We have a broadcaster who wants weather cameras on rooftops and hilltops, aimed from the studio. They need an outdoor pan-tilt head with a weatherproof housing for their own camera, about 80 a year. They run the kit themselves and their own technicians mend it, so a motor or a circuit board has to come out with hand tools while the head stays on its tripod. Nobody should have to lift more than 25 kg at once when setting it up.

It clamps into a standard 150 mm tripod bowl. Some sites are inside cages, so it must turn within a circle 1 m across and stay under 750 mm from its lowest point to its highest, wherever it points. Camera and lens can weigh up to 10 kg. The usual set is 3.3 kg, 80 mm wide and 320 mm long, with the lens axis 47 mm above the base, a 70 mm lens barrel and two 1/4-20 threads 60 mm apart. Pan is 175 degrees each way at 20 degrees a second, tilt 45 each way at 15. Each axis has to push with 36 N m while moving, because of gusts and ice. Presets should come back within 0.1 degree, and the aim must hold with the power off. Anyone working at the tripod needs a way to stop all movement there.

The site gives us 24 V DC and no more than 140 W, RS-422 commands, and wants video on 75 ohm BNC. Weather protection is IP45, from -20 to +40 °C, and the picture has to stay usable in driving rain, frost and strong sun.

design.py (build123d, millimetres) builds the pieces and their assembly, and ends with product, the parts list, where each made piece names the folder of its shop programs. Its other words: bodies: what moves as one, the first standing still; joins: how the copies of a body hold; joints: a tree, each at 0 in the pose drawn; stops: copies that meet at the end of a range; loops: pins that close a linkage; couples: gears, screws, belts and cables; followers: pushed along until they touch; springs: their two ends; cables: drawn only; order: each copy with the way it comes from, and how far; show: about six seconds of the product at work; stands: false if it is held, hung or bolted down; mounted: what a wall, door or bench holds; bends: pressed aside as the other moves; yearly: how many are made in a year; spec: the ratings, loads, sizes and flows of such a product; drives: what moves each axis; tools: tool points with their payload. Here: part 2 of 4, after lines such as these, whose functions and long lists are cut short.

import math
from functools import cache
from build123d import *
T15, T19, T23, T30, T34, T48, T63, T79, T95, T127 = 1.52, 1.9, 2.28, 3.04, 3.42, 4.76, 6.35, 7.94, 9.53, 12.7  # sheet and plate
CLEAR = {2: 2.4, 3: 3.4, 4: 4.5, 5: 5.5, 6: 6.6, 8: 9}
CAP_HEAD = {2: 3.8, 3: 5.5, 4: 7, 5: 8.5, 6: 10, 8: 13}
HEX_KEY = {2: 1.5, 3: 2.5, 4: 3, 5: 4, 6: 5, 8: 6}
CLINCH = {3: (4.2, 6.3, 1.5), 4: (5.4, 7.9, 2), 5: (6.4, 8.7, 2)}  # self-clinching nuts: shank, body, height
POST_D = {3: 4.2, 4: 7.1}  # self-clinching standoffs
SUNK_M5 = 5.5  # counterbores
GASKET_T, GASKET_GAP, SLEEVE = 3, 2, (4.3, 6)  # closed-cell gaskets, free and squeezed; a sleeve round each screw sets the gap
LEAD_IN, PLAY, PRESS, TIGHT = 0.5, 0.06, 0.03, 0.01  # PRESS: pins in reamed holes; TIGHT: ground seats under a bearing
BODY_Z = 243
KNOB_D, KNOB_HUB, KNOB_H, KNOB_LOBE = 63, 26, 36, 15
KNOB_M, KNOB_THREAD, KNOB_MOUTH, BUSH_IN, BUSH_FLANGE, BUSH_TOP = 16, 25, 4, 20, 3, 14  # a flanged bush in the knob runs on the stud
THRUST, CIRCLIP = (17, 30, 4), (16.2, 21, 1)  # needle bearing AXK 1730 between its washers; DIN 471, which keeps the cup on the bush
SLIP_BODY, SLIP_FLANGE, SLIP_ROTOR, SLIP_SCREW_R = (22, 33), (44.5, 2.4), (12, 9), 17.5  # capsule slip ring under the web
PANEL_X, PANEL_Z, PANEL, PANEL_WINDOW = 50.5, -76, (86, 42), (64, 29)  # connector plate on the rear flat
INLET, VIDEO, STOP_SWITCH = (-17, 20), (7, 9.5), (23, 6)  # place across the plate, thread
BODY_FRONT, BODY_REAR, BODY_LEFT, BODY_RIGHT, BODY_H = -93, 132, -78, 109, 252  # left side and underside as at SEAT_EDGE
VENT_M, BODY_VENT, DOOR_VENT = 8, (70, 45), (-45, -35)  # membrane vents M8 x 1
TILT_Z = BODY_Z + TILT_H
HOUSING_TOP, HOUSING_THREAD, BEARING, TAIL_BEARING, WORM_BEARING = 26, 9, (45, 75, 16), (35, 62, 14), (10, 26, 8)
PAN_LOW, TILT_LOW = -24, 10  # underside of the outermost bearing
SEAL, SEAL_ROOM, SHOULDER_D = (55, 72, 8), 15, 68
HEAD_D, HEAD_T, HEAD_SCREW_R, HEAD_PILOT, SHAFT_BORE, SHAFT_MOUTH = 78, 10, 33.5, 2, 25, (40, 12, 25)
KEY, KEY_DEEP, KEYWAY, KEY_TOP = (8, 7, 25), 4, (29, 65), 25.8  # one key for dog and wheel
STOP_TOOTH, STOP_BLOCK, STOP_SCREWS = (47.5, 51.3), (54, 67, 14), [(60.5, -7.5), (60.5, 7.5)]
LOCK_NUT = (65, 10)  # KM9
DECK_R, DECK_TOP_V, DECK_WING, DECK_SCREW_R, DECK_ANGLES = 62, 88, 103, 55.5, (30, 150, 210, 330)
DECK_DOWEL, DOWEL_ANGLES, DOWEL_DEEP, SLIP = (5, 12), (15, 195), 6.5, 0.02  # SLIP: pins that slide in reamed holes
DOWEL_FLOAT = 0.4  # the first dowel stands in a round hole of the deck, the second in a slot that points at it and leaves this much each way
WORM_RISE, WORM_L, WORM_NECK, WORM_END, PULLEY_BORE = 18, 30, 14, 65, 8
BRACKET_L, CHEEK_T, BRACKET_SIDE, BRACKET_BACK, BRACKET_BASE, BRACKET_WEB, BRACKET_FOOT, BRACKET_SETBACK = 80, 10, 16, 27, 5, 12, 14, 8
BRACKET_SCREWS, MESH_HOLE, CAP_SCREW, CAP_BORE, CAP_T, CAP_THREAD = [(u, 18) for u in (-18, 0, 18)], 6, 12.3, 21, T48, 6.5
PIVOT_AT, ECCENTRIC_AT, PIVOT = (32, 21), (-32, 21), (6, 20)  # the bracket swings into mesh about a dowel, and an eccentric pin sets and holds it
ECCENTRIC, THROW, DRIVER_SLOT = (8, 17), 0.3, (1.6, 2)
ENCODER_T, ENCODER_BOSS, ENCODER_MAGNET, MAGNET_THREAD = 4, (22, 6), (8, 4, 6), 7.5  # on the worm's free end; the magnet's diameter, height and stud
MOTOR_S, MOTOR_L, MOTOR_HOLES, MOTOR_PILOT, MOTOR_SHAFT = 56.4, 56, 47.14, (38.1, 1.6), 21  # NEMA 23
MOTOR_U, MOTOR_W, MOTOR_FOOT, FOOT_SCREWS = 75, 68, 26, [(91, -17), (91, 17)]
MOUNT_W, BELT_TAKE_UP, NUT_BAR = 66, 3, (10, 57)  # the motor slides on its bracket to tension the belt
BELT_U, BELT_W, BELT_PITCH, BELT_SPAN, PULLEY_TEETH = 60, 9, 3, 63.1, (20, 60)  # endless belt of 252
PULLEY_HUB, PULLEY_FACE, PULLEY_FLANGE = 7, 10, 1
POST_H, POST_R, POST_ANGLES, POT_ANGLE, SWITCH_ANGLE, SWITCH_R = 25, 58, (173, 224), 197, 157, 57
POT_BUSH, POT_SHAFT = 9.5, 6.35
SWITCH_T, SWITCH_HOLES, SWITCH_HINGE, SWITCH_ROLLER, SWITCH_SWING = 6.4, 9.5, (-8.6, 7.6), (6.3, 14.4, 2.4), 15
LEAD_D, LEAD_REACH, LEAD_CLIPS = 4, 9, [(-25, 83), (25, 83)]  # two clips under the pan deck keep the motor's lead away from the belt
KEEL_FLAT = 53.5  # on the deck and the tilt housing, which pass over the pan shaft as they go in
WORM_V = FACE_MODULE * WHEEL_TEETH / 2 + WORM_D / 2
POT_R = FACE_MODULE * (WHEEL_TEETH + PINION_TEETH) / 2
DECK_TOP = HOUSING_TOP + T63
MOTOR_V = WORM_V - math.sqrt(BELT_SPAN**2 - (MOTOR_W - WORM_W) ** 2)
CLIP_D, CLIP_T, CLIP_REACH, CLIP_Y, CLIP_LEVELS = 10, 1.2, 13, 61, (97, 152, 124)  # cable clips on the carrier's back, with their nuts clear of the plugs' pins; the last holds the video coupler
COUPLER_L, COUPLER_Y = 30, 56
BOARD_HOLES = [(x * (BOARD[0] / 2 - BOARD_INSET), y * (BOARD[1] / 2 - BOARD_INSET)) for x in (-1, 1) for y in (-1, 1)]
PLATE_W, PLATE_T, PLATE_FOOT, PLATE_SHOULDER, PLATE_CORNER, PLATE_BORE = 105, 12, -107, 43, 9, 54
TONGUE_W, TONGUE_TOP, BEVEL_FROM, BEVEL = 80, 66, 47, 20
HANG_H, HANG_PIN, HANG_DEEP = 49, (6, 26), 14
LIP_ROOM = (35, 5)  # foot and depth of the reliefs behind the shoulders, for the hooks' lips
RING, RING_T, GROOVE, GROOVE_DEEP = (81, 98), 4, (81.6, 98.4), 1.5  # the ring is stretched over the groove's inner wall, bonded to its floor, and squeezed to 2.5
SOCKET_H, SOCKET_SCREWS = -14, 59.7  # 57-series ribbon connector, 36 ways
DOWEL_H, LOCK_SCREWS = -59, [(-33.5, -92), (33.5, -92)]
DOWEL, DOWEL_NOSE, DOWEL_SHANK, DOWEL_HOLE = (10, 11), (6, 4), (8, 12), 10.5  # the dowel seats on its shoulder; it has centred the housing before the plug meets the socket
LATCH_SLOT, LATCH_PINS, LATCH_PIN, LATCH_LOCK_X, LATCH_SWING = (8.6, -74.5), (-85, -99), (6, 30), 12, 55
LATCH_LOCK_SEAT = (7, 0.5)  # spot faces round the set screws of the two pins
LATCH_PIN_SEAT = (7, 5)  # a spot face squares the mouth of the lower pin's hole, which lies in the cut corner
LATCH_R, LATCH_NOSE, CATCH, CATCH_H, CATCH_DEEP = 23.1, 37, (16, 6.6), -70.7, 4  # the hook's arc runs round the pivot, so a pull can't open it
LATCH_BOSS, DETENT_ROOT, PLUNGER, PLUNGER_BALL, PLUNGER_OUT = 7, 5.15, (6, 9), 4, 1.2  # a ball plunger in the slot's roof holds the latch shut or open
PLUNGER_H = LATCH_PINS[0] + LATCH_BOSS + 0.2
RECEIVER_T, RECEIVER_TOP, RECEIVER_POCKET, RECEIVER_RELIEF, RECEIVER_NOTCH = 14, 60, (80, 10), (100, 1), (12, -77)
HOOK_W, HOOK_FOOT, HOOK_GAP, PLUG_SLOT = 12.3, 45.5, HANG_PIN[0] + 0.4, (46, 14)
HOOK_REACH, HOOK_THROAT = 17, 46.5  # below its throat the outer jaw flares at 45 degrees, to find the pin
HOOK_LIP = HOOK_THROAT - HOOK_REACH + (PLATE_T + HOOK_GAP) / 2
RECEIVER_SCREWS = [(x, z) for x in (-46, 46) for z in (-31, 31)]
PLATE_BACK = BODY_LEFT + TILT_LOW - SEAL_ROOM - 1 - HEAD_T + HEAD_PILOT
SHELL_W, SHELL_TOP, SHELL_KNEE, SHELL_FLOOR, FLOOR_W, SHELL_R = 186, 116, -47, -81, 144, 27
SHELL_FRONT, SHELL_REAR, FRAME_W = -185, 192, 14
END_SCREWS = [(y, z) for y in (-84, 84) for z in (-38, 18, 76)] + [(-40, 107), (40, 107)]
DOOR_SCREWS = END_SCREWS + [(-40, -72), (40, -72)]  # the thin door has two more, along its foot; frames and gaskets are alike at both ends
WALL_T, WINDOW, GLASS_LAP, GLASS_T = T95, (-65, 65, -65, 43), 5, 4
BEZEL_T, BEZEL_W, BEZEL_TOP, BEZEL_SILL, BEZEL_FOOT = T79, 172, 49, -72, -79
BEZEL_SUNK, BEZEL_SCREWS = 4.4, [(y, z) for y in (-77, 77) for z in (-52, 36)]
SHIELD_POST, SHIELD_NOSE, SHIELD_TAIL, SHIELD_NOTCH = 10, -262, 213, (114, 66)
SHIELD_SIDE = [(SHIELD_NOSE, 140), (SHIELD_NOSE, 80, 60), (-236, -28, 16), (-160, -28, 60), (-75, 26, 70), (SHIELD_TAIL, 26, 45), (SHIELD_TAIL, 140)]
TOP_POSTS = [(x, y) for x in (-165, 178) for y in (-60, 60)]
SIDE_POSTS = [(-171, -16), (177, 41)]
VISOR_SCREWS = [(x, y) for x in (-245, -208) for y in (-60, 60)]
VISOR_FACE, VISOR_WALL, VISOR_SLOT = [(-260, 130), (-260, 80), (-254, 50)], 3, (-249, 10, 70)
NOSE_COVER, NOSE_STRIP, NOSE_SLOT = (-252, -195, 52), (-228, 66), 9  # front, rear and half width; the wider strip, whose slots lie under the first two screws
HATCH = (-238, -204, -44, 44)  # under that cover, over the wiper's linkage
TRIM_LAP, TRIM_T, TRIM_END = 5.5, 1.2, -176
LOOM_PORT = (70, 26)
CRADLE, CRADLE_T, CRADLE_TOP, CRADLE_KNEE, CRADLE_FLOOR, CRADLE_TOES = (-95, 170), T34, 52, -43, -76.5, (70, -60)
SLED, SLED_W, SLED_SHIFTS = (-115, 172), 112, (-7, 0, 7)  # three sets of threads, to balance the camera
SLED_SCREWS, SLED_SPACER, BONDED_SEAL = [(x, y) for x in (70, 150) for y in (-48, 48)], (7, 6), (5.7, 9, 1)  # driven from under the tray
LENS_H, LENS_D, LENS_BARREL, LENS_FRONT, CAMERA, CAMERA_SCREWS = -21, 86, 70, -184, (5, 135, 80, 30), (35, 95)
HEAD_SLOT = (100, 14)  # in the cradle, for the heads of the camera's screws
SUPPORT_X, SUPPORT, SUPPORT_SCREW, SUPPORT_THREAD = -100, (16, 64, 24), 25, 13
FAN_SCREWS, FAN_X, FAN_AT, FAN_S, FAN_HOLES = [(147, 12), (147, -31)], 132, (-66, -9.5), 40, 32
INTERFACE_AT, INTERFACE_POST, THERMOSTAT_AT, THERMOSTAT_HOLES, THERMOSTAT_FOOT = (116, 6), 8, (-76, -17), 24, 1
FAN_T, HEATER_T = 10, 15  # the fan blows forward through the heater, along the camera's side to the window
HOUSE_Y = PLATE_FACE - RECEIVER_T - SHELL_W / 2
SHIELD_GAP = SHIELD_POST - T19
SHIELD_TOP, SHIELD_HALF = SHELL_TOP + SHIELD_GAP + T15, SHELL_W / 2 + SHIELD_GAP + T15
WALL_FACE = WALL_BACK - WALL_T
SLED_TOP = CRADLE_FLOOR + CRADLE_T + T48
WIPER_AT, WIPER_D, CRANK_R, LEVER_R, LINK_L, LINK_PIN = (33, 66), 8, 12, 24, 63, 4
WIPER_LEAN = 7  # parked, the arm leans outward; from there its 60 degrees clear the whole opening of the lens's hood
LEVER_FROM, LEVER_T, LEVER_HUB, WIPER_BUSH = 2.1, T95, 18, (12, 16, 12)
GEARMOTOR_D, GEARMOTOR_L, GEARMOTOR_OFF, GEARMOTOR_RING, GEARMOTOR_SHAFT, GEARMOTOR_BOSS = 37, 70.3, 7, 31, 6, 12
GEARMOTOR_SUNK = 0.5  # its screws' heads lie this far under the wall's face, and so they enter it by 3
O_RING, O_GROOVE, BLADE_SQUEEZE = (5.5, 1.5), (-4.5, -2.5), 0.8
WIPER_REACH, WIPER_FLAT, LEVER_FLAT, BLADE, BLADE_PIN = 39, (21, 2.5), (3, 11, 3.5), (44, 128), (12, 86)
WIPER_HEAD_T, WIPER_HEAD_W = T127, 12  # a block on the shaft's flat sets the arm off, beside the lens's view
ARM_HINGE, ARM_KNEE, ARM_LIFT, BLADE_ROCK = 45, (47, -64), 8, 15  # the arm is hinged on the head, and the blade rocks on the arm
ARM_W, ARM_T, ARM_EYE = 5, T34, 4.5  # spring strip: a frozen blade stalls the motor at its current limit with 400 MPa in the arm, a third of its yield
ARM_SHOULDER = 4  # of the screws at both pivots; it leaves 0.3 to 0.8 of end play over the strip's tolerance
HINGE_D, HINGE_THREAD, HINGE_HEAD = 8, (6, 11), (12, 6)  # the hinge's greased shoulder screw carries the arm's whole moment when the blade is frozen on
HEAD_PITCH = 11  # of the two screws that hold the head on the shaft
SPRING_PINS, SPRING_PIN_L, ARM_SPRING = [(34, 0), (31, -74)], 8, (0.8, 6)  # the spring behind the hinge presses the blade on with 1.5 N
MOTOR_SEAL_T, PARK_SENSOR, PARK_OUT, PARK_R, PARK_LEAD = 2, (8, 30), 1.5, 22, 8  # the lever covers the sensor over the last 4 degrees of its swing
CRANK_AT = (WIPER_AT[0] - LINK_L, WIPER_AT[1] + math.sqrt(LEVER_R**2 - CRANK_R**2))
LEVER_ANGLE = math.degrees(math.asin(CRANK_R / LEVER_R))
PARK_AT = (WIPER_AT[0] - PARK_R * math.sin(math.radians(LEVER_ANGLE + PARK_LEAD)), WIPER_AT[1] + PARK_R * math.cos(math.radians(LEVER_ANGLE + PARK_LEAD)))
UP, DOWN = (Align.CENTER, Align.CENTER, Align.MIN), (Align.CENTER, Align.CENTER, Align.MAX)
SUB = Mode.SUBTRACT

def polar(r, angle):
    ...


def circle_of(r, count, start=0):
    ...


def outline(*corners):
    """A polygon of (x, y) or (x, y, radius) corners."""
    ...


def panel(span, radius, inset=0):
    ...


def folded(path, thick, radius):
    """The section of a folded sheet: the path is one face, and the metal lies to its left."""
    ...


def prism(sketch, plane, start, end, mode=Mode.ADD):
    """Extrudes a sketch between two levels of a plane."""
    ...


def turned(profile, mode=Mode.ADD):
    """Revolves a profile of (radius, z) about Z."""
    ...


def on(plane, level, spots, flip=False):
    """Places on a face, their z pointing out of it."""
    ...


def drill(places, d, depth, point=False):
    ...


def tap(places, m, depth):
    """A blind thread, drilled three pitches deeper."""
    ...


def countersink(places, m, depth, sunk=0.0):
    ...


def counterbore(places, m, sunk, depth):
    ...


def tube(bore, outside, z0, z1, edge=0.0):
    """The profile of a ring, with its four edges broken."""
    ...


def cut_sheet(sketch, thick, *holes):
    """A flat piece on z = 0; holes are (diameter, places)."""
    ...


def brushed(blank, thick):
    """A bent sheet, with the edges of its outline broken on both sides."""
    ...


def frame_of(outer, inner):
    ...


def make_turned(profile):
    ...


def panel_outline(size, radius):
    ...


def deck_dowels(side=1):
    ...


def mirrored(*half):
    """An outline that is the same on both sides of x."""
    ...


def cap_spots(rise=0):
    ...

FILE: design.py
def spigot_profile():
    r, length = (PIVOT[0] - TIGHT) / 2, PIVOT[1] - BRACKET_FOOT
    return [(0, -length), (r - LEAD_IN, -length), (r, LEAD_IN - length), (r, 0), (0, 0)]


def eccentric_profile():
    r, length = ECCENTRIC[0] / 2, ECCENTRIC[1]
    return [(0, 0), (r, 0), (r, length - LEAD_IN), (r - LEAD_IN, length), (0, length)]


def make_mesh_eccentric():
    """Its body stands on z = 0, and its spigot goes down into the deck; the slot takes a screwdriver."""
    with BuildPart() as pin:
        turned(eccentric_profile())
        with Locations((THROW, 0, 0)):
            add(make_turned(spigot_profile()))
        with Locations((0, 0, ECCENTRIC[1])):
            Box(2 * ECCENTRIC[0], *DRIVER_SLOT, align=DOWN, mode=SUB)
    return pin.part


def make_worm_cap():
    return cut_sheet(panel_outline((2 * BRACKET_SIDE, 2 * BRACKET_SIDE), 3.5), CAP_T, (CAP_BORE, [(0, 0)]), (CLEAR[3], cap_spots()))


def foot_spots():
    return [(u, MOTOR_V + v) for u, v in FOOT_SCREWS]


def under_bracket(spots):
    return [(u, WORM_V + v) for u, v in spots]


def deck_threads():
    return (4, [polar(POST_R, a) for a in POST_ANGLES] + LEAD_CLIPS), (5, foot_spots() + STOP_SCREWS + under_bracket(BRACKET_SCREWS))


def deck_pin_holes():
    return (DECK_DOWEL[0] + SLIP, deck_dowels()[:1]), (PIVOT[0] + SLIP, under_bracket([PIVOT_AT, ECCENTRIC_AT]))


def dowel_slot():
    with BuildSketch() as slot:
        with Locations(deck_dowels()[1]):
            SlotCenterToCenter(2 * DOWEL_FLOAT, DECK_DOWEL[0] + SLIP, rotation=DOWEL_ANGLES[1])
    return slot.sketch


def deck_blank():
    half = BRACKET_L / 2 + 3
    with BuildSketch() as deck:
        Circle(DECK_R)
        add(panel((-DECK_R, DECK_R, -2 * DECK_R, -KEEL_FLAT), 0), mode=SUB)
        add(panel((-half, half, 0, DECK_TOP_V), 4))
        add(panel((0, DECK_WING, MOTOR_V - MOTOR_S / 2, MOTOR_V + MOTOR_S / 2), 5))
    return cut_sheet(deck.sketch, T63, (SHOULDER_D, [(0, 0)]), (CLEAR[4], [polar(DECK_SCREW_R, a) for a in DECK_ANGLES]))


def make_drive_deck():
    """It retains the bearing and carries worm, motor, stop and sensors; the tilt joint takes it turned over."""
    with BuildPart() as deck:
        add(deck_blank())
        for d, spots in deck_threads() + deck_pin_holes():
            drill(on(Plane.XY, T63, spots), d, T63)
        prism(dowel_slot(), Plane.XY, 0, T63, SUB)
    return deck.part


def motor_spots():
    return [(a * MOTOR_HOLES / 2, b * MOTOR_HOLES / 2) for a in (-1, 1) for b in (-1, 1)]


def make_motor_bracket():
    """The origin lies on the deck, under the motor's face."""
    rise = MOTOR_W - DECK_TOP
    with BuildSketch() as slots:
        for d, spots in ((MOTOR_PILOT[0] + 0.4, [(0, 0)]), (CLEAR[5], motor_spots())):
            with Locations(*[(a, rise + b) for a, b in spots]):
                SlotCenterToCenter(BELT_TAKE_UP, d)
    with BuildPart() as bracket:
        prism(folded([(-T30, rise + MOTOR_S / 2 + 0.5), (-T30, 0), (MOTOR_FOOT, 0)], T30, T30), Plane.XZ, -MOUNT_W / 2, MOUNT_W / 2)
        prism(slots.sketch, Plane.YZ, -T30, 0, SUB)
        drill(on(Plane.XY, T30, [(u - MOTOR_U, v) for u, v in FOOT_SCREWS]), CLEAR[5], T30)
    return bracket.part


def bar_spots():
    return [(k * MOTOR_HOLES / 2, 0) for k in (-1, 1)]


def make_nut_bar():
    return cut_sheet(panel_outline(NUT_BAR[::-1], 3), T63, (5, bar_spots()))


def switch_place(side):
    return Rot(0, 0, side * SWITCH_ANGLE + 90) * Pos(0, -SWITCH_R)


SWITCH_SCREWS = [tuple((switch_place(1) * Pos(k * SWITCH_HOLES / 2, 0)).position)[:2] for k in (-1, 1)]


def make_sensor_plate():
    with BuildSketch() as plate:
        add(outline((*polar(49, 144), 3), (*polar(63, 146), 3), (*polar(67, 170), 8), (*polar(73, 198), 8), (*polar(64, 232), 3), (*polar(49, 232), 3), (*polar(48, 186), 20)))
    return cut_sheet(plate.sketch, T30, (CLEAR[4], [polar(POST_R, a) for a in POST_ANGLES]), (POT_BUSH + 0.3, [polar(POT_R, POT_ANGLE)]), (2, SWITCH_SCREWS))


# ---- Tilt plate and dock; x aft, y up, z toward the housing
def plate_outline():
    w, t, c, slot = PLATE_W / 2, TONGUE_W / 2, PLATE_CORNER, LATCH_SLOT[0] / 2
    half = [(slot, LATCH_SLOT[1], 3.3), (slot, PLATE_FOOT), (w - c, PLATE_FOOT), (w, PLATE_FOOT + c), (w, PLATE_SHOULDER, 2), (t, PLATE_SHOULDER, 3.3), (t, TONGUE_TOP, 6)]
    return outline(*half, *[(-x, *rest) for x, *rest in half[::-1]])


def socket_spots():
    return [(k * SOCKET_SCREWS / 2, SOCKET_H) for k in (-1, 1)]


def lip_room(side):
    return panel((*sorted((side * TONGUE_W / 2, side * (PLATE_W / 2 + 6))), LIP_ROOM[0], HANG_H + 2), 3.3)


def make_tilt_plate():
    drop = (TONGUE_TOP - BEVEL_FROM) * math.tan(math.radians(BEVEL))
    with BuildPart() as plate:
        prism(plate_outline(), Plane.XY, 0, PLATE_T)
        prism(outline((BEVEL_FROM, PLATE_T), (TONGUE_TOP, PLATE_T - drop), (TONGUE_TOP, PLATE_T)), Plane.YZ, -PLATE_W, PLATE_W, SUB)
        drill(on(Plane.XY, PLATE_T, [(0, 0)]), PLATE_BORE, PLATE_T)
        drill(on(Plane.XY, 0, [(0, 0)], True), HEAD_D + PLAY, HEAD_PILOT)
        turned(tube(*GROOVE, PLATE_T - GROOVE_DEEP, PLATE_T), SUB)
        counterbore(on(Plane.XY, PLATE_T, circle_of(HEAD_SCREW_R, 6)), 5, SUNK_M5, PLATE_T)
        drill(on(Plane.XY, PLATE_T, socket_spots()), 3, PLATE_T)
        drill(on(Plane.XY, PLATE_T, [(0, DOWEL_H)]), DOWEL_HOLE, PLATE_T)
        drill(on(Plane.XZ, -PLATE_FOOT, [(0, PLATE_T / 2)]), PLUNGER[0] - PRESS, PLUNGER_H + PLUNGER[1] - PLATE_FOOT)
        drill(on(Plane.XY, PLATE_T, LOCK_SCREWS), 6, PLATE_T)
        for side in (-1, 1):
            drill(on(Plane.YZ, side * TONGUE_W / 2, [(HANG_H, PLATE_T / 2)], side < 0), HANG_PIN[0] - PRESS, HANG_DEEP + 1, point=True)
            prism(lip_room(side), Plane.XY, 0, LIP_ROOM[1], SUB)
        drill(on(Plane.YZ, PLATE_W / 2, [(y, PLATE_T / 2) for y in LATCH_PINS]), LATCH_PIN[0], PLATE_W / 2 + LATCH_PIN[1] / 2, point=True)
        drill(on(Plane.YZ, PLATE_W / 2, [(LATCH_PINS[1], PLATE_T / 2)]), *LATCH_PIN_SEAT)
        for d, depth in ((4, PLATE_T / 2), LATCH_LOCK_SEAT):
            drill(on(Plane.XY, PLATE_T, [(LATCH_LOCK_X, y) for y in LATCH_PINS]), d, depth)
    return plate.part


def make_face_seal():
    with BuildSketch() as ring:
        Circle(RING[1] / 2)
    return cut_sheet(ring.sketch, RING_T, (RING[0], [(0, 0)]))


def make_latch():
    """The origin is its pivot; x points toward the housing and y up. Its lower edge meets the second pin when it is open."""
    boss, back, (nose_x, nose_y) = 5, LATCH_R + 7, polar(LATCH_R, LATCH_NOSE)
    with BuildSketch() as hook:
        add(outline((0, 0), (*polar(back, LATCH_NOSE), 2), (back, nose_y, 5), (back, -boss, 7), (0, -boss)))
        Circle(LATCH_R, mode=SUB)
        add(outline((0, boss), (LATCH_R, boss), (LATCH_R, -boss), (0, -boss)))
        Circle(LATCH_BOSS)
        for angle in (90, 90 + LATCH_SWING):
            add(outline((DETENT_ROOT, 0, 0.5), (DETENT_ROOT + 3, -3), (DETENT_ROOT + 3, 3)), rotation=angle, mode=SUB)
        fillet([hook.vertices().sort_by_distance((x, y, 0))[0] for x, y in ((nose_x, nose_y), (LATCH_R - 0.5, boss))], 1)
    return cut_sheet(hook.sketch, T79, (LATCH_PIN[0] + 0.1, [(0, 0)]))


def receiver_outline():
    w, c, slot = PLATE_W / 2, PLATE_CORNER, RECEIVER_NOTCH[0] / 2
    half = [(slot, RECEIVER_NOTCH[1], 3.3), (slot, PLATE_FOOT), (w - c, PLATE_FOOT), (w, PLATE_FOOT + c), (w, RECEIVER_TOP, 3)]
    return outline(*half, *[(-x, *rest) for x, *rest in half[::-1]])


def hook_outline(side):
    x0, x1 = sorted((side * PLATE_W / 2, side * (PLATE_W / 2 - HOOK_W)))
    return panel((x0, x1, HOOK_LIP - 1, RECEIVER_TOP), 3)


def plug_slot(size):
    with BuildSketch() as slot:
        with Locations((0, SOCKET_H)):
            SlotOverall(*size)
    return slot.sketch


def catch_outline():
    with BuildSketch() as catch:
        with Locations((0, CATCH_H)):
            SlotOverall(*CATCH)
    return catch.sketch


def make_receiver():
    top, inner, outer = HANG_H + HANG_PIN[0] / 2, (HOOK_GAP - PLATE_T) / 2, -(PLATE_T + HOOK_GAP) / 2
    jaws = outline((0, 0), (HOOK_FOOT, 0), (HOOK_FOOT, inner), (top, inner), (top, outer), (HOOK_THROAT, outer), (HOOK_LIP, -HOOK_REACH), (0, -HOOK_REACH))
    with BuildPart() as receiver:
        prism(receiver_outline(), Plane.XY, 0, RECEIVER_T)
        for side in (-1, 1):
            prism(hook_outline(side), Plane.XY, -HOOK_REACH, 0)
        prism(jaws, Plane.YZ, -PLATE_W, PLATE_W, SUB)
        drill(on(Plane.XY, 0, [(0, 0)], True), *RECEIVER_RELIEF)
        drill(on(Plane.XY, 0, [(0, 0)], True), *RECEIVER_POCKET)
        prism(plug_slot(PLUG_SLOT), Plane.XY, 0, RECEIVER_T, SUB)
        prism(catch_outline(), Plane.XY, RECEIVER_T - CATCH_DEEP, RECEIVER_T, SUB)
        counterbore(on(Plane.XY, 0, RECEIVER_SCREWS, True), 5, SUNK_M5, RECEIVER_T)
        drill(on(Plane.XY, RECEIVER_T, socket_spots()), 3, RECEIVER_T)
        drill(on(Plane.XY, RECEIVER_T, [(0, DOWEL_H)]), DOWEL_SHANK[0] - PRESS, RECEIVER_T)
        drill(on(Plane.XY, RECEIVER_T, LOCK_SCREWS), CLEAR[6], RECEIVER_T)
        drill(on(Plane.XY, RECEIVER_T, [(LATCH_LOCK_X, y) for y in LATCH_PINS]), CLEAR[4], RECEIVER_T)  # for the key
    return receiver.part


# ---- Camera housing
SLANT = math.atan2(SHELL_KNEE - SHELL_FLOOR, (SHELL_W - FLOOR_W) / 2)


def shell_outline(inset=0.0):
    side, foot = SHELL_W / 2 - inset, FLOOR_W / 2 - inset * math.tan(SLANT / 2)
    half = [(foot, SHELL_FLOOR + inset, 4), (side, SHELL_KNEE + inset * math.tan(math.pi / 4 - SLANT / 2), 4), (side, SHELL_TOP - inset, SHELL_R - inset)]
    return outline(*half, *[(-y, *rest) for y, *rest in half[::-1]])


def shell_blank():
    side = SHELL_W / 2
    with BuildPart() as shell:
        prism(folded([(side, SHELL_KNEE), (side, SHELL_TOP), (-side, SHELL_TOP), (-side, SHELL_KNEE)], T19, SHELL_R - T19), Plane.YZ, SHELL_FRONT, SHELL_REAR)
        drill(on(Plane.XY, SHELL_TOP, TOP_POSTS), POST_D[4], T19)
        drill(on(Plane.XZ, side, SIDE_POSTS), POST_D[4], SHELL_W)
        drill(on(Plane.XZ, side, FAN_SCREWS), CLEAR[4], T19)
        drill(on(Plane.XZ, T19 - side, RECEIVER_SCREWS), CLEAR[5], T19)
        prism(plug_slot(LOOM_PORT), Plane.XZ, -side, T19 - side, SUB)
    return shell.part


def make_shell():
    return brushed(shell_blank(), T19)


def tray_blank():
    y, z = SHELL_W / 2 - math.cos(SLANT), SHELL_KNEE - math.sin(SLANT)  # 1 short of the knee, for the weld
    with BuildPart() as tray:
        prism(folded([(-y, z), (-FLOOR_W / 2, SHELL_FLOOR), (FLOOR_W / 2, SHELL_FLOOR), (y, z)], T19, T19), Plane.YZ, SHELL_FRONT, SHELL_REAR)
        drill(on(Plane.XY, SHELL_FLOOR + T19, SLED_SCREWS), CLEAR[5], T19)
    return tray.part


def make_tray():
    return brushed(tray_blank(), T19)


def make_end_frame():
    return cut_sheet(frame_of(shell_outline(T19 + 0.1), shell_outline(T19 + FRAME_W)), T79, (4, DOOR_SCREWS))


def make_end_gasket():
    return cut_sheet(frame_of(shell_outline(), shell_outline(T19 + FRAME_W)), GASKET_T, (SLEEVE[1], DOOR_SCREWS))


def make_rear_door():
    return cut_sheet(shell_outline(), T30, (CLEAR[4], DOOR_SCREWS), (VENT_M, [DOOR_VENT]))


def gearmotor_spots():
    return [(CRANK_AT[0] + a, CRANK_AT[1] - GEARMOTOR_OFF + b) for a, b in circle_of(GEARMOTOR_RING / 2, 3, 30)]


GLASS_SEAT = GLASS_T + GASKET_GAP


def make_front_wall():
    """z = 0 is its outer face, and z points aft."""
    with BuildPart() as wall:
        prism(shell_outline(), Plane.XY, 0, WALL_T)
        prism(panel(WINDOW, 7), Plane.XY, 0, WALL_T, SUB)
        prism(panel(WINDOW, 7 + GLASS_LAP, -GLASS_LAP), Plane.XY, 0, GLASS_SEAT, SUB)
        countersink(on(Plane.XY, 0, END_SCREWS, True), 4, WALL_T)
        countersink(on(Plane.XY, 0, gearmotor_spots(), True), 3, WALL_T, GEARMOTOR_SUNK)
        drill(on(Plane.XY, WALL_T, BEZEL_SCREWS), 4, WALL_T)
        drill(on(Plane.XY, WALL_T, [CRANK_AT]), GEARMOTOR_BOSS, WALL_T)
        drill(on(Plane.XY, WALL_T, [PARK_AT]), PARK_SENSOR[0], WALL_T)
        drill(on(Plane.XY, WALL_T, [WIPER_AT]), WIPER_BUSH[0] - PRESS, WALL_T)
    return wall.part


def make_window_seal():
    return cut_sheet(frame_of(panel(WINDOW, 11.7, 0.3 - GLASS_LAP), panel(WINDOW, 8, -1)), GASKET_T)


def bezel_outline():
    w = BEZEL_W / 2
    half = [(WINDOW[1] + 1, BEZEL_SILL, 3.3), (WINDOW[1] + 1, BEZEL_FOOT, 2), (w - 10, BEZEL_FOOT, 4), (w, BEZEL_FOOT + 15, 6), (w, BEZEL_TOP, 5)]
    return outline(*half, *[(-y, *rest) for y, *rest in half[::-1]])


def make_window_frame():
    with BuildPart() as bezel:
        prism(frame_of(bezel_outline(), panel(WINDOW, 3.5)), Plane.XY, 0, BEZEL_T)
        counterbore(on(Plane.XY, 0, BEZEL_SCREWS, True), 4, BEZEL_SUNK, BEZEL_T)
    return bezel.part


def shield_section(grow=0.0):
    side, top = SHIELD_HALF + grow, SHIELD_TOP + grow
    return folded([(side, SHELL_KNEE), (side, top), (-side, top), (-side, SHELL_KNEE)], T15 + 2 * grow, SHELL_R + SHIELD_GAP - grow)


@cache
def shield_blank():
    with BuildPart() as shield:
        prism(shield_section(), Plane.YZ, SHIELD_NOSE, SHIELD_TAIL)
        prism(outline(*SHIELD_SIDE), Plane.XZ, -SHELL_W, SHELL_W, Mode.INTERSECT)
        prism(panel((-SHIELD_NOTCH[0] / 2, SHIELD_NOTCH[0] / 2, 0, SHIELD_NOTCH[1]), 6), Plane.XZ, -SHELL_W, 0, SUB)  # clears the receiver
        drill(on(Plane.XY, SHIELD_TOP, TOP_POSTS + VISOR_SCREWS), CLEAR[4], T15)
        drill(on(Plane.XZ, SHIELD_HALF, SIDE_POSTS), CLEAR[4], 2 * SHIELD_HALF)
        prism(panel(HATCH, 5), Plane.XY, SHIELD_TOP - T15, SHIELD_TOP, SUB)
    return shield.part


def make_sun_shield():
    return brushed(shield_blank(), T15)


def make_nose_cover():
    (front, rear, half), (step, wide) = NOSE_COVER, NOSE_STRIP
    with BuildSketch() as cover:
        add(mirrored((front, wide, 3), (step, wide, 3), (step, half, 2), (rear, half, 3)))
        with Locations(*[(x + NOSE_SLOT / 2, y) for x, y in VISOR_SCREWS[:2]]):
            SlotCenterToCenter(NOSE_SLOT, CLEAR[4], mode=SUB)
    return cut_sheet(cover.sketch, T15)

def make_visor():
    """The cream nose under the shield; it is open at the back and covers the wiper's linkage."""
    def block(inset, back):
        gap = TRIM_T + 0.3 + inset
        side, top, r = SHIELD_HALF - T15 - gap, SHIELD_TOP - T15 - gap, SHELL_R + SHIELD_GAP - gap
        face = [(x + inset, z + inset) for x, z in VISOR_FACE]
        with BuildPart() as solid:
            prism(outline((-side, 0), (side, 0), (side, top, r), (-side, top, r)), Plane.YZ, SHIELD_NOSE, back)
            prism(outline(*face, (back, face[-1][1]), (back, face[0][1])), Plane.XZ, -SHELL_W, SHELL_W, Mode.INTERSECT)
        return solid.part

    (front, y0, y1), floor = VISOR_SLOT, VISOR_FACE[-1][1]
    with BuildPart() as visor:
        add(block(0, WALL_FACE - 0.5))
        add(block(VISOR_WALL, WALL_FACE), mode=SUB)
        with Locations(*on(Plane.XY, SHIELD_TOP - T15, VISOR_SCREWS)):
            Cylinder(6, 11, align=DOWN)
        drill(on(Plane.XY, SHIELD_TOP - T15, VISOR_SCREWS), 5, 8.5)
        prism(panel((front, 0, y0, y1), 3), Plane.XY, floor - 1, floor + VISOR_WALL + 1, SUB)
        prism(panel(HATCH, 5), Plane.XY, SHELL_TOP, SHIELD_TOP, SUB)
    return visor.part


def thermostat_spots():
    return [(THERMOSTAT_AT[0], THERMOSTAT_AT[1] + k * THERMOSTAT_HOLES / 2) for k in (-1, 1)]


def interface_spots():
    return [(INTERFACE_AT[0] + y, INTERFACE_AT[1] + x) for x, y in BOARD_HOLES]


CRADLE_Y = SHELL_W / 2 - T19


def make_cradle():
    """It backs the receiver inside the shell, and carries the camera sled."""
    with BuildPart() as cradle:
        prism(folded([(CRADLE_TOES[1], CRADLE_FLOOR), (CRADLE_TOES[0], CRADLE_FLOOR), (CRADLE_Y, CRADLE_KNEE), (CRADLE_Y, CRADLE_TOP)], CRADLE_T, CRADLE_T), Plane.YZ, *CRADLE)
        prism(plug_slot(LOOM_PORT), Plane.XZ, -CRADLE_Y, CRADLE_T - CRADLE_Y, SUB)
        for d, spots in ((CLINCH[5][0], RECEIVER_SCREWS), (POST_D[3], interface_spots()), (3, thermostat_spots())):
            drill(on(Plane.XZ, CRADLE_T - CRADLE_Y, spots), d, CRADLE_T)
        drill(on(Plane.XY, CRADLE_FLOOR + CRADLE_T, SLED_SCREWS), SLED_SPACER[0] - PRESS, CRADLE_T)
        with BuildSketch(Plane.XY.offset(CRADLE_FLOOR)), Locations((sum(CAMERA_SCREWS) / 2, 0)):
            SlotOverall(*HEAD_SLOT)
        extrude(amount=CRADLE_T, mode=SUB)
    return cradle.part


def support_spots():
    return [(SUPPORT_X, k * SUPPORT_SCREW) for k in (-1, 1)]


def sled_threads():
    return [(x + shift, y) for x, y in SLED_SCREWS for shift in SLED_SHIFTS]


def sled_outline():
    with BuildSketch() as sled:
        add(panel((*SLED, -SLED_W / 2, SLED_W / 2), 6))
        with Locations(*[(x, 0) for x in CAMERA_SCREWS]):
            Circle(3.4, mode=SUB)  # 1/4-20
    return sled.sketch


def make_camera_sled():
    with BuildPart() as sled:
        prism(sled_outline(), Plane.XY, 0, T48)
        drill(on(Plane.XY, T48, sled_threads()), 5, T48)
        countersink(on(Plane.XY, 0, support_spots(), True), 4, T48)
    return sled.part


def support_outline():
    _, width, height = SUPPORT
    with BuildSketch() as saddle:
        Rectangle(width, height, align=(Align.CENTER, Align.MIN))
        with Locations((0, LENS_H - SLED_TOP)):
            Circle(LENS_BARREL / 2, mode=SUB)
    return saddle.sketch


def make_lens_support():
    with BuildPart() as support:
        prism(support_outline(), Plane.XY, -SUPPORT[0] / 2, SUPPORT[0] / 2)
        tap(on(Plane.XZ, 0, [(k * SUPPORT_SCREW, 0) for k in (-1, 1)]), 4, SUPPORT_THREAD)
    return support.part


def fan_spots():
    return [(FAN_AT[0] + k * FAN_HOLES / 2, FAN_AT[1] + k * FAN_HOLES / 2) for k in (-1, 1)]


def make_fan_bracket():
    with BuildPart() as bracket:
        prism(folded([(FAN_X, FAN_AT[0] + FAN_S / 2 + 1), (FAN_X, -CRADLE_Y), (FAN_X + 24, -CRADLE_Y)], T23, T23), Plane.XY, FAN_AT[1] - 28, FAN_AT[1] + 28)
        drill(on(Plane.YZ, FAN_X + T23, [FAN_AT]), FAN_S - 8, T23)
        drill(on(Plane.YZ, FAN_X + T23, fan_spots()), CLINCH[3][0], T23)
        drill(on(Plane.XZ, CRADLE_Y, FAN_SCREWS), CLINCH[4][0], T23)
    return bracket.part


# ---- Wiper; z points forward from the front wall's face
def lever_outline(throw):
    with BuildSketch() as lever:
        Circle(LEVER_HUB / 2)
        with Locations((throw / 2, 0)):
            SlotCenterToCenter(throw, 9)
        fillet(lever.vertices().filter_by(lambda v: abs(math.hypot(v.X, v.Y) - LEVER_HUB / 2) < 0.01 and abs(v.Y) > 1), 3.3)
    return lever.sketch


SET_SCREW_ANGLES = 180, 90 + LEVER_ANGLE - WIPER_LEAN  # in crank and lever; each screw bears on a flat


def set_screw_place(angle):
    return Rot(0, 0, angle) * on(Plane.YZ, LEVER_HUB / 2, [(0, LEVER_T / 2)])[0]


def make_wiper_lever(throw, bore, angle):
    with BuildPart() as lever:
        add(cut_sheet(lever_outline(throw), LEVER_T, (bore + 0.02, [(0, 0)]), (3, [(throw, 0)])))
        drill([set_screw_place(angle)], 4, LEVER_HUB / 2)
    return lever.part


def make_wiper_link():
    with BuildSketch() as link:
        with Locations((LINK_L / 2, 0)):
            SlotCenterToCenter(LINK_L, 11)
    return cut_sheet(link.sketch, T30, (LINK_PIN + 0.03, [(0, 0), (LINK_L, 0)]))


def wiper_shaft_profile():
    """Its collar bears on the inner end of the bush."""
    r, back = WIPER_D / 2 - 0.02, 2 - WIPER_BUSH[2]
    return [(0, back - 2), (r + 2, back - 2), (r + 2, back), (r, back), (r, WIPER_REACH - LEAD_IN), (r - LEAD_IN, WIPER_REACH), (0, WIPER_REACH)]


HEAD_PINS = [(SPRING_PINS[0][0] - HEAD_PITCH, 0), SPRING_PINS[0]]


def make_wiper_shaft():
    with BuildPart() as shaft:
        turned(wiper_shaft_profile())
        turned(tube(O_RING[0], WIPER_D, *O_GROOVE), SUB)
        for start, end in ((WIPER_FLAT[1], WIPER_D), (-WIPER_D, -WIPER_FLAT[1])):
            prism(panel((-WIPER_D, WIPER_D, WIPER_REACH - WIPER_FLAT[0], WIPER_REACH + 1), 0), Plane.YZ, start, end, SUB)
        prism(panel((-WIPER_D, WIPER_D, *LEVER_FLAT[:2]), 0), Plane.YZ, LEVER_FLAT[2], WIPER_D, SUB)
        drill(on(Plane.YZ, WIPER_FLAT[1], [(y, z) for z, y in HEAD_PINS]), CLEAR[3], WIPER_D)
    return shaft.part


def make_wiper_head():
    """Two threads take the shaft's screws, and the front one the spring's pin at its other end; the hinge has a thread of its own."""
    half = WIPER_HEAD_W / 2
    return cut_sheet(panel((WIPER_REACH - WIPER_FLAT[0] + 0.5, ARM_HINGE + half, -half, half), 2), WIPER_HEAD_T, (3, HEAD_PINS), (HINGE_THREAD[0], ARM_PIVOTS[:1]))


def arm_outline():
    """A slim strut hangs from the hinge and reaches back to the blade; x points forward from the wall, y up from the shaft."""
    eyes = [(ARM_PIVOTS[0], HINGE_HEAD[0] / 2), (ARM_PIVOTS[1], ARM_EYE), (SPRING_PINS[1], ARM_EYE)]
    with BuildSketch() as arm:
        with BuildLine():
            FilletPolyline(ARM_PIVOTS[0], ARM_KNEE, ARM_PIVOTS[1], radius=2 * ARM_W)
        trace(line_width=ARM_W)
        for eye, r in eyes:
            with Locations(eye):
                Circle(r)
        fillet(arm.vertices().filter_by(lambda v: any(abs(math.dist((v.X, v.Y), eye) - r) < 0.01 and abs(v.Y - eye[1]) > 0.01 for eye, r in eyes)), 2)
    return arm.sketch


ARM_PIVOTS = [(ARM_HINGE, 0), (BLADE_PIN[0], -BLADE_PIN[1])]
SPRING_ENDS = [Vector(*pin, seat + SPRING_PIN_L / 2) for pin, seat in zip(SPRING_PINS, (0, ARM_T))]
SPRING_L = round((SPRING_ENDS[1] - SPRING_ENDS[0]).length - LINK_PIN - 0.1, 1)


def make_wiper_arm():
    return cut_sheet(arm_outline(), ARM_T, (HINGE_D + SLIP, ARM_PIVOTS[:1]), (LINK_PIN + SLIP, ARM_PIVOTS[1:]), (3, SPRING_PINS[1:]))


def make_wiper_spring():
    wire, outside = ARM_SPRING
    return make_turned(tube(outside - 2 * wire, outside, 0, SPRING_L))


# ---- Bought parts
def hexagon(across, z0, z1, mode=Mode.ADD):
    with BuildSketch() as flats:
        RegularPolygon(across / 2, 6, major_radius=False)
    prism(flats.sketch, Plane.XY, z0, z1, mode)


def shank(m, length, top=0.0):
    return [(m / 2, top), (m / 2, 0.12 * m - length), (0.38 * m, -length), (0, -length)]


def make_screw(head, m, length):
    """ISO 4762 "cap", ISO 7380 "button", ISO 10642 "sunk" or ISO 4026 "set"."""
    r = CAP_HEAD[m] / 2
    profile, top, key = {
        "cap": ([(0, m), (0.9 * r, m), (r, 0.9 * m), (r, 0), *shank(m, length)], m, HEX_KEY[m]),
        "button": ([(0, 0.55 * m), (0.45 * m, 0.55 * m), (0.8 * m, 0.35 * m, 0.9 * m), (0.95 * m, 0.08 * m), (0.95 * m, 0), *shank(m, length)], 0.55 * m, 0.64 * m),
        "sunk": ([(0, 0), (1.12 * m, 0), *shank(m, length, -0.62 * m)], 0, 0.64 * m),
        "set": ([(0, 0), *shank(m, length)], 0, m / 2),
    }[head]
    with BuildPart() as screw:
        turned(profile)
        hexagon(key, top - 0.45 * m, top, SUB)
    return screw.part


def make_shoulder_screw(shoulder, length):
    with BuildPart() as screw:
        turned([(0, shoulder + 3), (3.5, shoulder + 3), (3.5, shoulder), (LINK_PIN / 2 - 0.01, shoulder), (LINK_PIN / 2 - 0.01, 0), *shank(3, length)])
        hexagon(2, shoulder + 1, shoulder + 3, SUB)
    return screw.part


def make_hinge_screw():
    r, head, top = HINGE_D / 2 - 0.01, HINGE_HEAD[0] / 2, ARM_SHOULDER + HINGE_HEAD[1]
    with BuildPart() as screw:
        turned([(0, top), (head, top), (head, ARM_SHOULDER), (r, ARM_SHOULDER), (r, 0), *shank(*HINGE_THREAD)])
        hexagon(4, top - 3, top, SUB)
    return screw.part


def make_dock_dowel():
    (d, out), (tip, nose), (shank, length) = DOWEL, DOWEL_NOSE, DOWEL_SHANK
    return make_turned([(0, -out), (tip / 2, -out), (d / 2, nose - out), (d / 2, 0), (shank / 2, 0), (shank / 2, length - 1), (shank / 2 - 1, length), (0, length)])


def make_circlip():
    groove, outside, thick = CIRCLIP
    with BuildPart() as clip:
        turned(tube(groove, outside, 0, thick))
        Box(outside, 2, thick, align=(Align.MIN, Align.CENTER, Align.MIN), mode=SUB)
    return clip.part


def make_plunger():
    """Its nose lies on z = 0, and its ball stands out below."""
    (d, length), bore = PLUNGER, PLUNGER_BALL / 2 + 0.02
    return make_turned([(bore, 0), (d / 2, 0), (d / 2, length - 0.3), (d / 2 - 0.3, length), (0, length), (0, length - 1), (bore, length - 1)])


def make_plunger_ball():
    with BuildPart() as ball:
        Sphere(PLUNGER_BALL / 2)
    return ball.part


def make_slip_ring():
    """z = 0 is the face of its flange."""
    (d, length), (flange, thick), bore = SLIP_BODY, SLIP_FLANGE, SLIP_ROTOR[0] / 2 + 0.03
    with BuildPart() as stator:
        turned([(0, -length), (d / 2, -length), (d / 2, -thick), (flange / 2, -thick), (flange / 2, 0), (bore, 0), (bore, 3 - length), (0, 3 - length)])
        drill(on(Plane.XY, 0, circle_of(SLIP_SCREW_R, 3, 90)), CLEAR[3], thick)
    return stator.part


def make_slip_rotor():
    d, out = SLIP_ROTOR
    return make_turned([(0, 3.05 - SLIP_BODY[1]), (d / 2, 3.05 - SLIP_BODY[1]), (d / 2, out), (0, out)])


def make_video_coupler():
    half, r = COUPLER_L / 2, CLIP_D / 2
    return make_turned([(0, -half), (r - 2, -half), (r - 2, 5 - half), (r, 7 - half), (r, half - 7), (r - 2, half - 5), (r - 2, half), (0, half)])


def make_worm_encoder():
    """It lies on the worm's cap, under the cap's screws."""
    with BuildPart() as encoder:
        prism(panel_outline((2 * BRACKET_SIDE, 2 * BRACKET_SIDE), 3.5), Plane.XY, 0, ENCODER_T)
        Cylinder(ENCODER_BOSS[0] / 2, ENCODER_T + ENCODER_BOSS[1], align=UP)
        drill(on(Plane.XY, ENCODER_T, cap_spots()), CLEAR[3], ENCODER_T)
    return encoder.part


def make_encoder_magnet():
    d, height, stud = ENCODER_MAGNET
    return make_turned([(0, height), (d / 2, height), (d / 2, 0), *shank(4, stud)])


def make_park_sensor():
    d, length = PARK_SENSOR
    return make_turned([(0, 0), (d / 2 - 0.5, 0), (d / 2, -0.5), (d / 2, 4 - length), (d / 2 - 1, 4 - length), (d / 2 - 1, -length), (0, -length)])


def make_dowel(d, length):
    return make_turned([(0, 0), (0.4 * d, 0), (d / 2, 0.1 * d), (d / 2, length - 0.1 * d), (0.4 * d, length), (0, length)])


def make_ring(bore, outside, z0, z1):
    return make_turned(tube(bore, outside, z0, z1))


def make_clinch_nut(m):
    hole, body, height = CLINCH[m]
    return make_turned([(m / 2, -0.9), (hole / 2, -0.9), (hole / 2, 0), (body / 2, 0), (body / 2, height), (m / 2, height)])


def make_o_ring():
    with BuildPart() as ring:
        Torus(sum(O_RING) / 2, O_RING[1] / 2)
    return ring.part


def make_panel_nut(m, across, thick=2.4):
    with BuildPart() as nut:
        hexagon(across, 0, thick)
        Cylinder(m / 2, thick, align=UP, mode=SUB)
    return nut.part


def make_cable_clip(d, reach):
    """Its screw stands at the origin, and the cables run along x."""
    with BuildSketch() as band:
        with Locations((-reach, d / 2 + CLIP_T)):
            Circle(d / 2 + CLIP_T)
            add(panel((0, reach + 5, -d / 2 - CLIP_T, CLIP_T - d / 2), 0))
            Circle(d / 2, mode=SUB)
    with BuildPart() as clip:
        prism(band.sketch, Plane.YZ, -5, 5)
        drill(on(Plane.XY, 2 * CLIP_T, [(0, 0)]), 4.4, 2 * CLIP_T)
    return clip.part


def make_sensor_post():
    with BuildPart() as post:
        hexagon(7, 0, POST_H)
        Cylinder(2, 6, align=DOWN)
        drill(on(Plane.XY, POST_H, [(0, 0)]), 4, 9)
    return post.part


def make_inner_ring(bore, outside, width):
    return make_turned(tube(bore, bore + 0.32 * (outside - bore), 0, width, 0.3))


def make_outer_ring(bore, outside, width):
    """With its balls and shields, which lie a little below the faces."""
    a, b, c = bore / 2 + 0.16 * (outside - bore) + 0.02, bore / 2 + 0.34 * (outside - bore), outside / 2
    return make_turned([(a, 0.4), (b, 0.4), (b, 0), (c - 0.3, 0), (c, 0.3), (c, width - 0.3), (c - 0.3, width), (b, width), (b, width - 0.4), (a, width - 0.4)])


def make_tail_ring(outer):
    """The floating bearing, with its track of balls, which alone keeps the outer ring in place."""
    bore, outside, width = TAIL_BEARING
    with BuildPart() as ring:
        add((make_outer_ring if outer else make_inner_ring)(*TAIL_BEARING))
        with Locations((0, 0, width / 2)):
            Torus((bore + outside) / 4, 4 if outer else 4 + PLAY, mode=Mode.ADD if outer else SUB)
    return ring.part


def make_shaft_seal():
    a, b, width = SEAL[0] / 2, SEAL[1] / 2, SEAL[2]
    return make_turned([(a + 0.6, 0), (b, 0), (b, width), (b - 1.6, width), (b - 1.6, 1.8), (a + 3.5, 1.8), (a + 3.5, width - 1), (a + 1, width - 1), (a, width - 2.5), (a + 1, 2.5)])


def make_lock_nut():
    outside, thick = LOCK_NUT
    with BuildPart() as nut:
        turned([(BEARING[0] / 2, 0), (outside / 2 - 4, 0), (outside / 2, 2.3), (outside / 2, thick), (BEARING[0] / 2, thick)])
        with PolarLocations(outside / 2, 4, 45):
            Box(5, 6, thick, align=UP, mode=SUB)
    return nut.part


def make_key():
    with BuildPart() as key:
        Box(KEY[1], KEY[0], KEY[2], align=(Align.MAX, Align.CENTER, Align.MIN))
    return key.part


def make_knob():
    """Cross knob, DIN 6335."""
    with BuildSketch() as cross:
        Circle(KNOB_HUB / 2)
        for angle in (0, 90):
            add(outline((-KNOB_D / 2, -4, 3), (0, -12), (KNOB_D / 2, -4, 3), (KNOB_D / 2, 4, 3), (0, 12), (-KNOB_D / 2, 4, 3)), rotation=angle)
        fillet(cross.vertices().filter_by(lambda v: abs(abs(v.X) - abs(v.Y)) < 0.1), 14)
    with BuildPart() as knob:
        prism(cross.sketch, Plane.XY, 0, KNOB_LOBE)
        chamfer(knob.edges().group_by(Axis.Z)[0], 1)
        Cylinder(KNOB_HUB / 2, KNOB_H, align=UP)
        drill(on(Plane.XY, KNOB_H, [(0, 0)]), KNOB_M, KNOB_THREAD)
        drill(on(Plane.XY, KNOB_H, [(0, 0)]), KNOB_M + 0.5, KNOB_MOUTH)
    return knob.part


def make_motor():
    """Its leads end in a socket at +y."""
    with BuildPart() as motor:
        Box(MOTOR_S, MOTOR_S, MOTOR_L, align=DOWN)
        chamfer(motor.edges().filter_by(Axis.Z), 4)
        with Locations(*on(Plane.XY, -5, [(1.12 * a, 1.12 * b) for a, b in motor_spots()])):
            Box(15.2, 15.2, MOTOR_L, align=DOWN, mode=SUB)
        Cylinder(MOTOR_PILOT[0] / 2, MOTOR_PILOT[1], align=UP)
        with Locations((0, MOTOR_S / 2, 16 - MOTOR_L)):
            Box(16, 10, 9)
        drill(on(Plane.XY, 0, motor_spots()), 5.1, 5)
        drill(on(Plane.XY, MOTOR_PILOT[1], [(0, 0)]), PULLEY_BORE + 0.06, 30)
    return motor.part


def make_flat_shaft(d, inside, length, flat):
    """A motor's shaft, with its flat at +x."""
    with BuildPart() as shaft:
        turned([(0, -inside), (d / 2, -inside), (d / 2, length - 0.4), (d / 2 - 0.4, length), (0, length)])
        with Locations((d / 2 - 0.5, 0, length)):
            Box(2, d, flat, align=(Align.MIN, Align.CENTER, Align.MAX), mode=SUB)
    return shaft.part


def pulley_r(teeth):
    return teeth * BELT_PITCH / (2 * math.pi) - 0.381


def pulley_hub(teeth):
    return 8 if teeth < 30 else 10


def pulley_flange(teeth):
    return PULLEY_FLANGE if teeth < 30 else 0


def make_pulley(teeth):
    """The small one has the flanges; z = 0 is the end of the hub."""
    r, hub, flange = pulley_r(teeth), pulley_hub(teeth), pulley_flange(teeth)
    with BuildPart() as pulley:
        Cylinder(hub, PULLEY_HUB, align=UP)
        with Locations((0, 0, PULLEY_HUB + flange)):
            Cylinder(r, PULLEY_FACE, align=UP)
            with PolarLocations(r, teeth):
                Box(2.3, 1.8, PULLEY_FACE, align=UP, mode=SUB)
        for z in (PULLEY_HUB, PULLEY_HUB + flange + PULLEY_FACE) if flange else ():
            turned(tube(PULLEY_BORE, 2 * r + 4.5, z, z + flange))
        Cylinder(PULLEY_BORE / 2, 4 * PULLEY_FACE, mode=SUB)
        drill(on(Plane.YZ, hub, [(0, PULLEY_HUB / 2)]), 4, hub)
    return pulley.part


def make_belt():
    """Drawn from the worm's pulley toward the motor's, without its teeth."""
    def loop(grow):
        small, big = (pulley_r(n) + grow for n in PULLEY_TEETH)
        angle = math.degrees(math.acos((big - small) / BELT_SPAN))
        (a, b), (c, d) = polar(big, angle), polar(small, angle)
        with BuildSketch() as band:
            with BuildLine():
                ThreePointArc((a, b), (-big, 0), (a, -b))
                Line((a, -b), (BELT_SPAN + c, -d))
                ThreePointArc((BELT_SPAN + c, -d), (BELT_SPAN + small, 0), (BELT_SPAN + c, d))
                Line((BELT_SPAN + c, d), (a, b))
            make_face()
        return band.sketch

    with BuildPart() as belt:
        prism(frame_of(loop(1.26), loop(0)), Plane.XY, -BELT_W / 2, BELT_W / 2)
    return belt.part


def make_potentiometer():
    """Its bush points down from z = 0, its lugs toward +x."""
    with BuildPart() as pot:
        turned([(POT_SHAFT / 2 + 0.02, -7.9), (POT_BUSH / 2, -7.9), (POT_BUSH / 2, 0), (11, 0), (11, 18.6), (0, 18.6), (0, 5), (POT_SHAFT / 2 + 0.02, 5)])
        with Locations(*[(12, 0, z) for z in (6, 11, 16)]):
            Box(5, 3, 0.8)
    return pot.part


def make_switch():
    with BuildPart() as case:
        prism(panel((-9.9, 9.9, -2.9, 7.3), 0.4), Plane.XY, 0, SWITCH_T)
        with Locations(*[(x, -5.9, SWITCH_T / 2) for x in (-8, 0.8, 8)]):
            Box(0.5, 6.4, 3.2)
        drill(on(Plane.XY, SWITCH_T, [(k * SWITCH_HOLES / 2, 0) for k in (-1, 1)]), 2.35, SWITCH_T)
        with Locations((*SWITCH_HINGE, SWITCH_T / 2)):
            Cylinder(0.65, 3.8, mode=SUB)
    return case.part


def make_switch_lever():
    with BuildPart() as lever:
        with Locations(Location((*SWITCH_HINGE, SWITCH_T / 2), (0, 0, SWITCH_SWING + 1))):
            Cylinder(0.6, 3.6)
            Box(16.5, 0.3, 3.6, align=(Align.MIN, Align.CENTER, Align.CENTER))
            with Locations((16, 1.5, 0)):
                Box(2, 3, 3.6)
        with Locations((*SWITCH_ROLLER[:2], SWITCH_T / 2)):
            Cylinder(SWITCH_ROLLER[2], 3)
    return lever.part


def make_panel_socket(m, flange, barrel, out, back):
    """A round socket whose thread passes the plate; z = 0 is the plate's outer face."""
    return make_turned([(0, -back), (m / 2 - 1, -back), (m / 2 - 1, -8), (m / 2, -8), (m / 2, 0), (flange / 2, 0), (flange / 2, 2), (barrel / 2, 2), (barrel / 2, out),
                        (barrel / 2 - 1.2, out), (barrel / 2 - 1.2, 4), (0, 4)])


def make_stop_switch():
    with BuildPart() as switch:
        turned([(0, 0), (STOP_SWITCH[1] / 2, 0), (STOP_SWITCH[1] / 2, 7), (1.2, 7), (1.6, 15), (0, 15)])
        Box(8, 13, 12, align=DOWN)
    return switch.part


def make_vent():
    with BuildPart() as vent:
        hexagon(13, 0, 3)
        turned([(0, 6), (5, 6), (6, 5), (6, 3), (VENT_M / 2, 3), (VENT_M / 2, -6), (0, -6)])
    return vent.part


def connector_flange(z):
    with BuildSketch() as flange:
        with Locations((0, SOCKET_H)):
            SlotOverall(SOCKET_SCREWS + 9, 9)
            RectangleRounded(52, 15, 3)
    prism(flange.sketch, Plane.XY, z, z + 1)
    drill(on(Plane.XY, z + 1, socket_spots()), 3.2, 1)


def make_dock_socket():
    with BuildPart() as socket:
        connector_flange(0)
        prism(plug_slot((47, 13)), Plane.XY, 1, 5)
        prism(plug_slot((42, 10)), Plane.XY, 0, 5, SUB)
    return socket.part


def make_socket_insert():
    with BuildPart() as insert:
        prism(plug_slot((42, 10)), Plane.XY, -7, 7)
        prism(plug_slot((37, 4.4)), Plane.XY, 2, 7, SUB)
        chamfer(insert.faces().sort_by(Axis.Z)[-1].inner_wires()[0].edges(), 0.8)
    return insert.part


def make_dock_plug():
    floor = RECEIVER_POCKET[1]
    with BuildPart() as plug:
        connector_flange(floor - 1)
        prism(plug_slot((36, 3)), Plane.XY, 3.5, floor)
        prism(plug_slot((42, 11)), Plane.XY, floor, floor + 10)
    return plug.part


def make_glass():
    return cut_sheet(panel(WINDOW, 11.7, 0.3 - GLASS_LAP), GLASS_T)


def make_edge_trim():
    """A rubber channel, pushed over the shield's front edge."""
    side = outline(*SHIELD_SIDE)
    with BuildPart() as trim:
        prism(shield_section(TRIM_T), Plane.YZ, SHIELD_NOSE - 2, TRIM_END)
        prism(frame_of(offset(side, TRIM_T), offset(side, -TRIM_LAP)), Plane.XZ, -SHELL_W, SHELL_W, Mode.INTERSECT)
        add(shield_blank(), mode=SUB)
    return trim.part


def make_camera():
    x0, x1, width, top = CAMERA
    with BuildPart() as camera:
        prism(panel((-width / 2, width / 2, SLED_TOP, top), 5), Plane.YZ, x0, x1)
        with Locations(*on(Plane.YZ, x1, [(-20, 10), (15, 10)])):
            Cylinder(5, 10, align=UP)
        drill(on(Plane.XY, SLED_TOP, [(x, 0) for x in CAMERA_SCREWS], True), 6.35, 10)
    return camera.part


def make_lens():
    """z points aft from the front of its hood; the servo unit lies on top."""
    length, r, barrel = CAMERA[0] - LENS_FRONT, LENS_D / 2, LENS_BARREL / 2
    baffles = [(0, 14), (22, 14), (22, 9), (29, 9), (29, 5), (36, 5), (36, 0)]
    with BuildPart() as lens:
        turned([*baffles, (r, 0), (r, 46), (barrel + 4, 50), (barrel + 4, 70), (barrel, 70), (barrel, 104), (barrel + 3, 104), (barrel + 3, 124), (barrel, 124),
                (barrel, length - 26), (26, length - 20), (26, length), (0, length)])
        prism(panel((-24, 24, barrel - 8, barrel + 30), 8), Plane.XY, 72, 160)
    return lens.part


def make_front_element():
    with BuildPart() as glass:
        with Locations((0, 0, 70)):
            Sphere(62)
        Cylinder(22, 14, align=UP, mode=Mode.INTERSECT)
    return glass.part


def make_tripod_screw():
    """Button head, 1/4-20 x 1/2."""
    with BuildPart() as screw:
        turned([(0, 3.35), (2.8, 3.35), (4.7, 2.2, 5), (5.55, 0.6), (5.55, 0), *shank(6.35, 12.7)])
        hexagon(4, 1, 3.35, SUB)
    return screw.part


def fan_frame(thick):
    return cut_sheet(panel_outline((FAN_S, FAN_S), 3), thick, (CLEAR[3], [(a * FAN_HOLES / 2, b * FAN_HOLES / 2) for a in (-1, 1) for b in (-1, 1)]))


def make_fan():
    with BuildPart() as fan:
        add(fan_frame(FAN_T))
        turned(tube(22, FAN_S - 2, 0, FAN_T), SUB)
        with Locations((0, 0, 5)), PolarLocations(15, 7), Locations(Rot(40, 0, 0)):
            Box(9.4, 9, 0.8)
    return fan.part


def make_heater():
    """A finned element in a frame of the fan's size."""
    with BuildPart() as heater:
        add(fan_frame(HEATER_T))
        with GridLocations(3.4, 0, 8, 1):
            Box(2.6, FAN_S - 6, HEATER_T, align=UP, mode=SUB)
    return heater.part


def make_thermostat():
    with BuildPart() as thermostat:
        with BuildSketch():
            SlotOverall(THERMOSTAT_HOLES + 7, 8, rotation=90)
        extrude(amount=THERMOSTAT_FOOT)
        Cylinder(8, 11, align=UP)
        with Locations((0, 0, 10.6)):
            Box(26, 5, 0.8)
        drill(on(Plane.XY, THERMOSTAT_FOOT, [(0, k * THERMOSTAT_HOLES / 2) for k in (-1, 1)]), 3.2, THERMOSTAT_FOOT)
    return thermostat.part


GEARMOTOR_TAPS = [(y - CRANK_AT[0], CRANK_AT[1] - z) for y, z in gearmotor_spots()]


def make_gearmotor():
    with BuildPart() as motor:
        with Locations((0, GEARMOTOR_OFF, 0)):
            Cylinder(GEARMOTOR_D / 2, 26.5, align=DOWN)
            Cylinder(17.2, GEARMOTOR_L, align=DOWN)
        Cylinder(GEARMOTOR_BOSS / 2 - 0.03, 6, align=UP)
        drill(on(Plane.XY, 6, [(0, 0)]), GEARMOTOR_SHAFT + 0.06, 12)
        drill(on(Plane.XY, 0, GEARMOTOR_TAPS), 3, 4)
    return motor.part


def make_wiper_bush():
    outside, flange, length = WIPER_BUSH
    return make_turned([(WIPER_D / 2, 2 - length), (outside / 2, 2 - length), (outside / 2, 0), (flange / 2, 0), (flange / 2, 2), (WIPER_D / 2, 2)])


def make_wiper_rubber():
    """Its lip is drawn straight, as far into the glass as it is bent over."""
    with BuildPart() as rubber:
        prism(outline((-BLADE_SQUEEZE, -2.5), (4, -3.6), (4, -0.4), (-BLADE_SQUEEZE, -1.5)), Plane.XZ, *BLADE)
    return rubber.part


def make_wiper_blade():
    x, drop = BLADE_PIN
    with BuildPart() as blade:
        prism(panel((4, 7, -3.6, -0.4), 0), Plane.XZ, *BLADE)
        prism(outline((6, -drop - 28), (x + 4, -drop - 5, 3), (x + 4, -drop + 5, 3), (6, -drop + 28)), Plane.XY, -5, 0)
        drill(on(Plane.XY, 0, [(x, -drop)]), 3, 5)
    return blade.part


# ---- Places
BODY = Pos(0, 0, BODY_Z)
PAN, TILT = BODY, Location((0, BODY_LEFT, TILT_Z), (-90, 0, 0))
JOINTS = [(PAN, 1, PAN_LOW), (TILT, -1, TILT_LOW)]  # frame, the side on which the worm lies, the outermost bearing
PLATE = Location((0, PLATE_BACK, TILT_Z), (90, 0, 0))
DOCK = PLATE * Pos(0, 0, PLATE_T)
HOUSE = Pos(0, HOUSE_Y, TILT_Z)
TAIL = Location((0, BODY_RIGHT, TILT_Z), (90, 0, 0))
CONNECTORS = BODY * Pos(0, 0, PANEL_Z) * Plane.YZ.offset(PANEL_X + GASKET_GAP).location
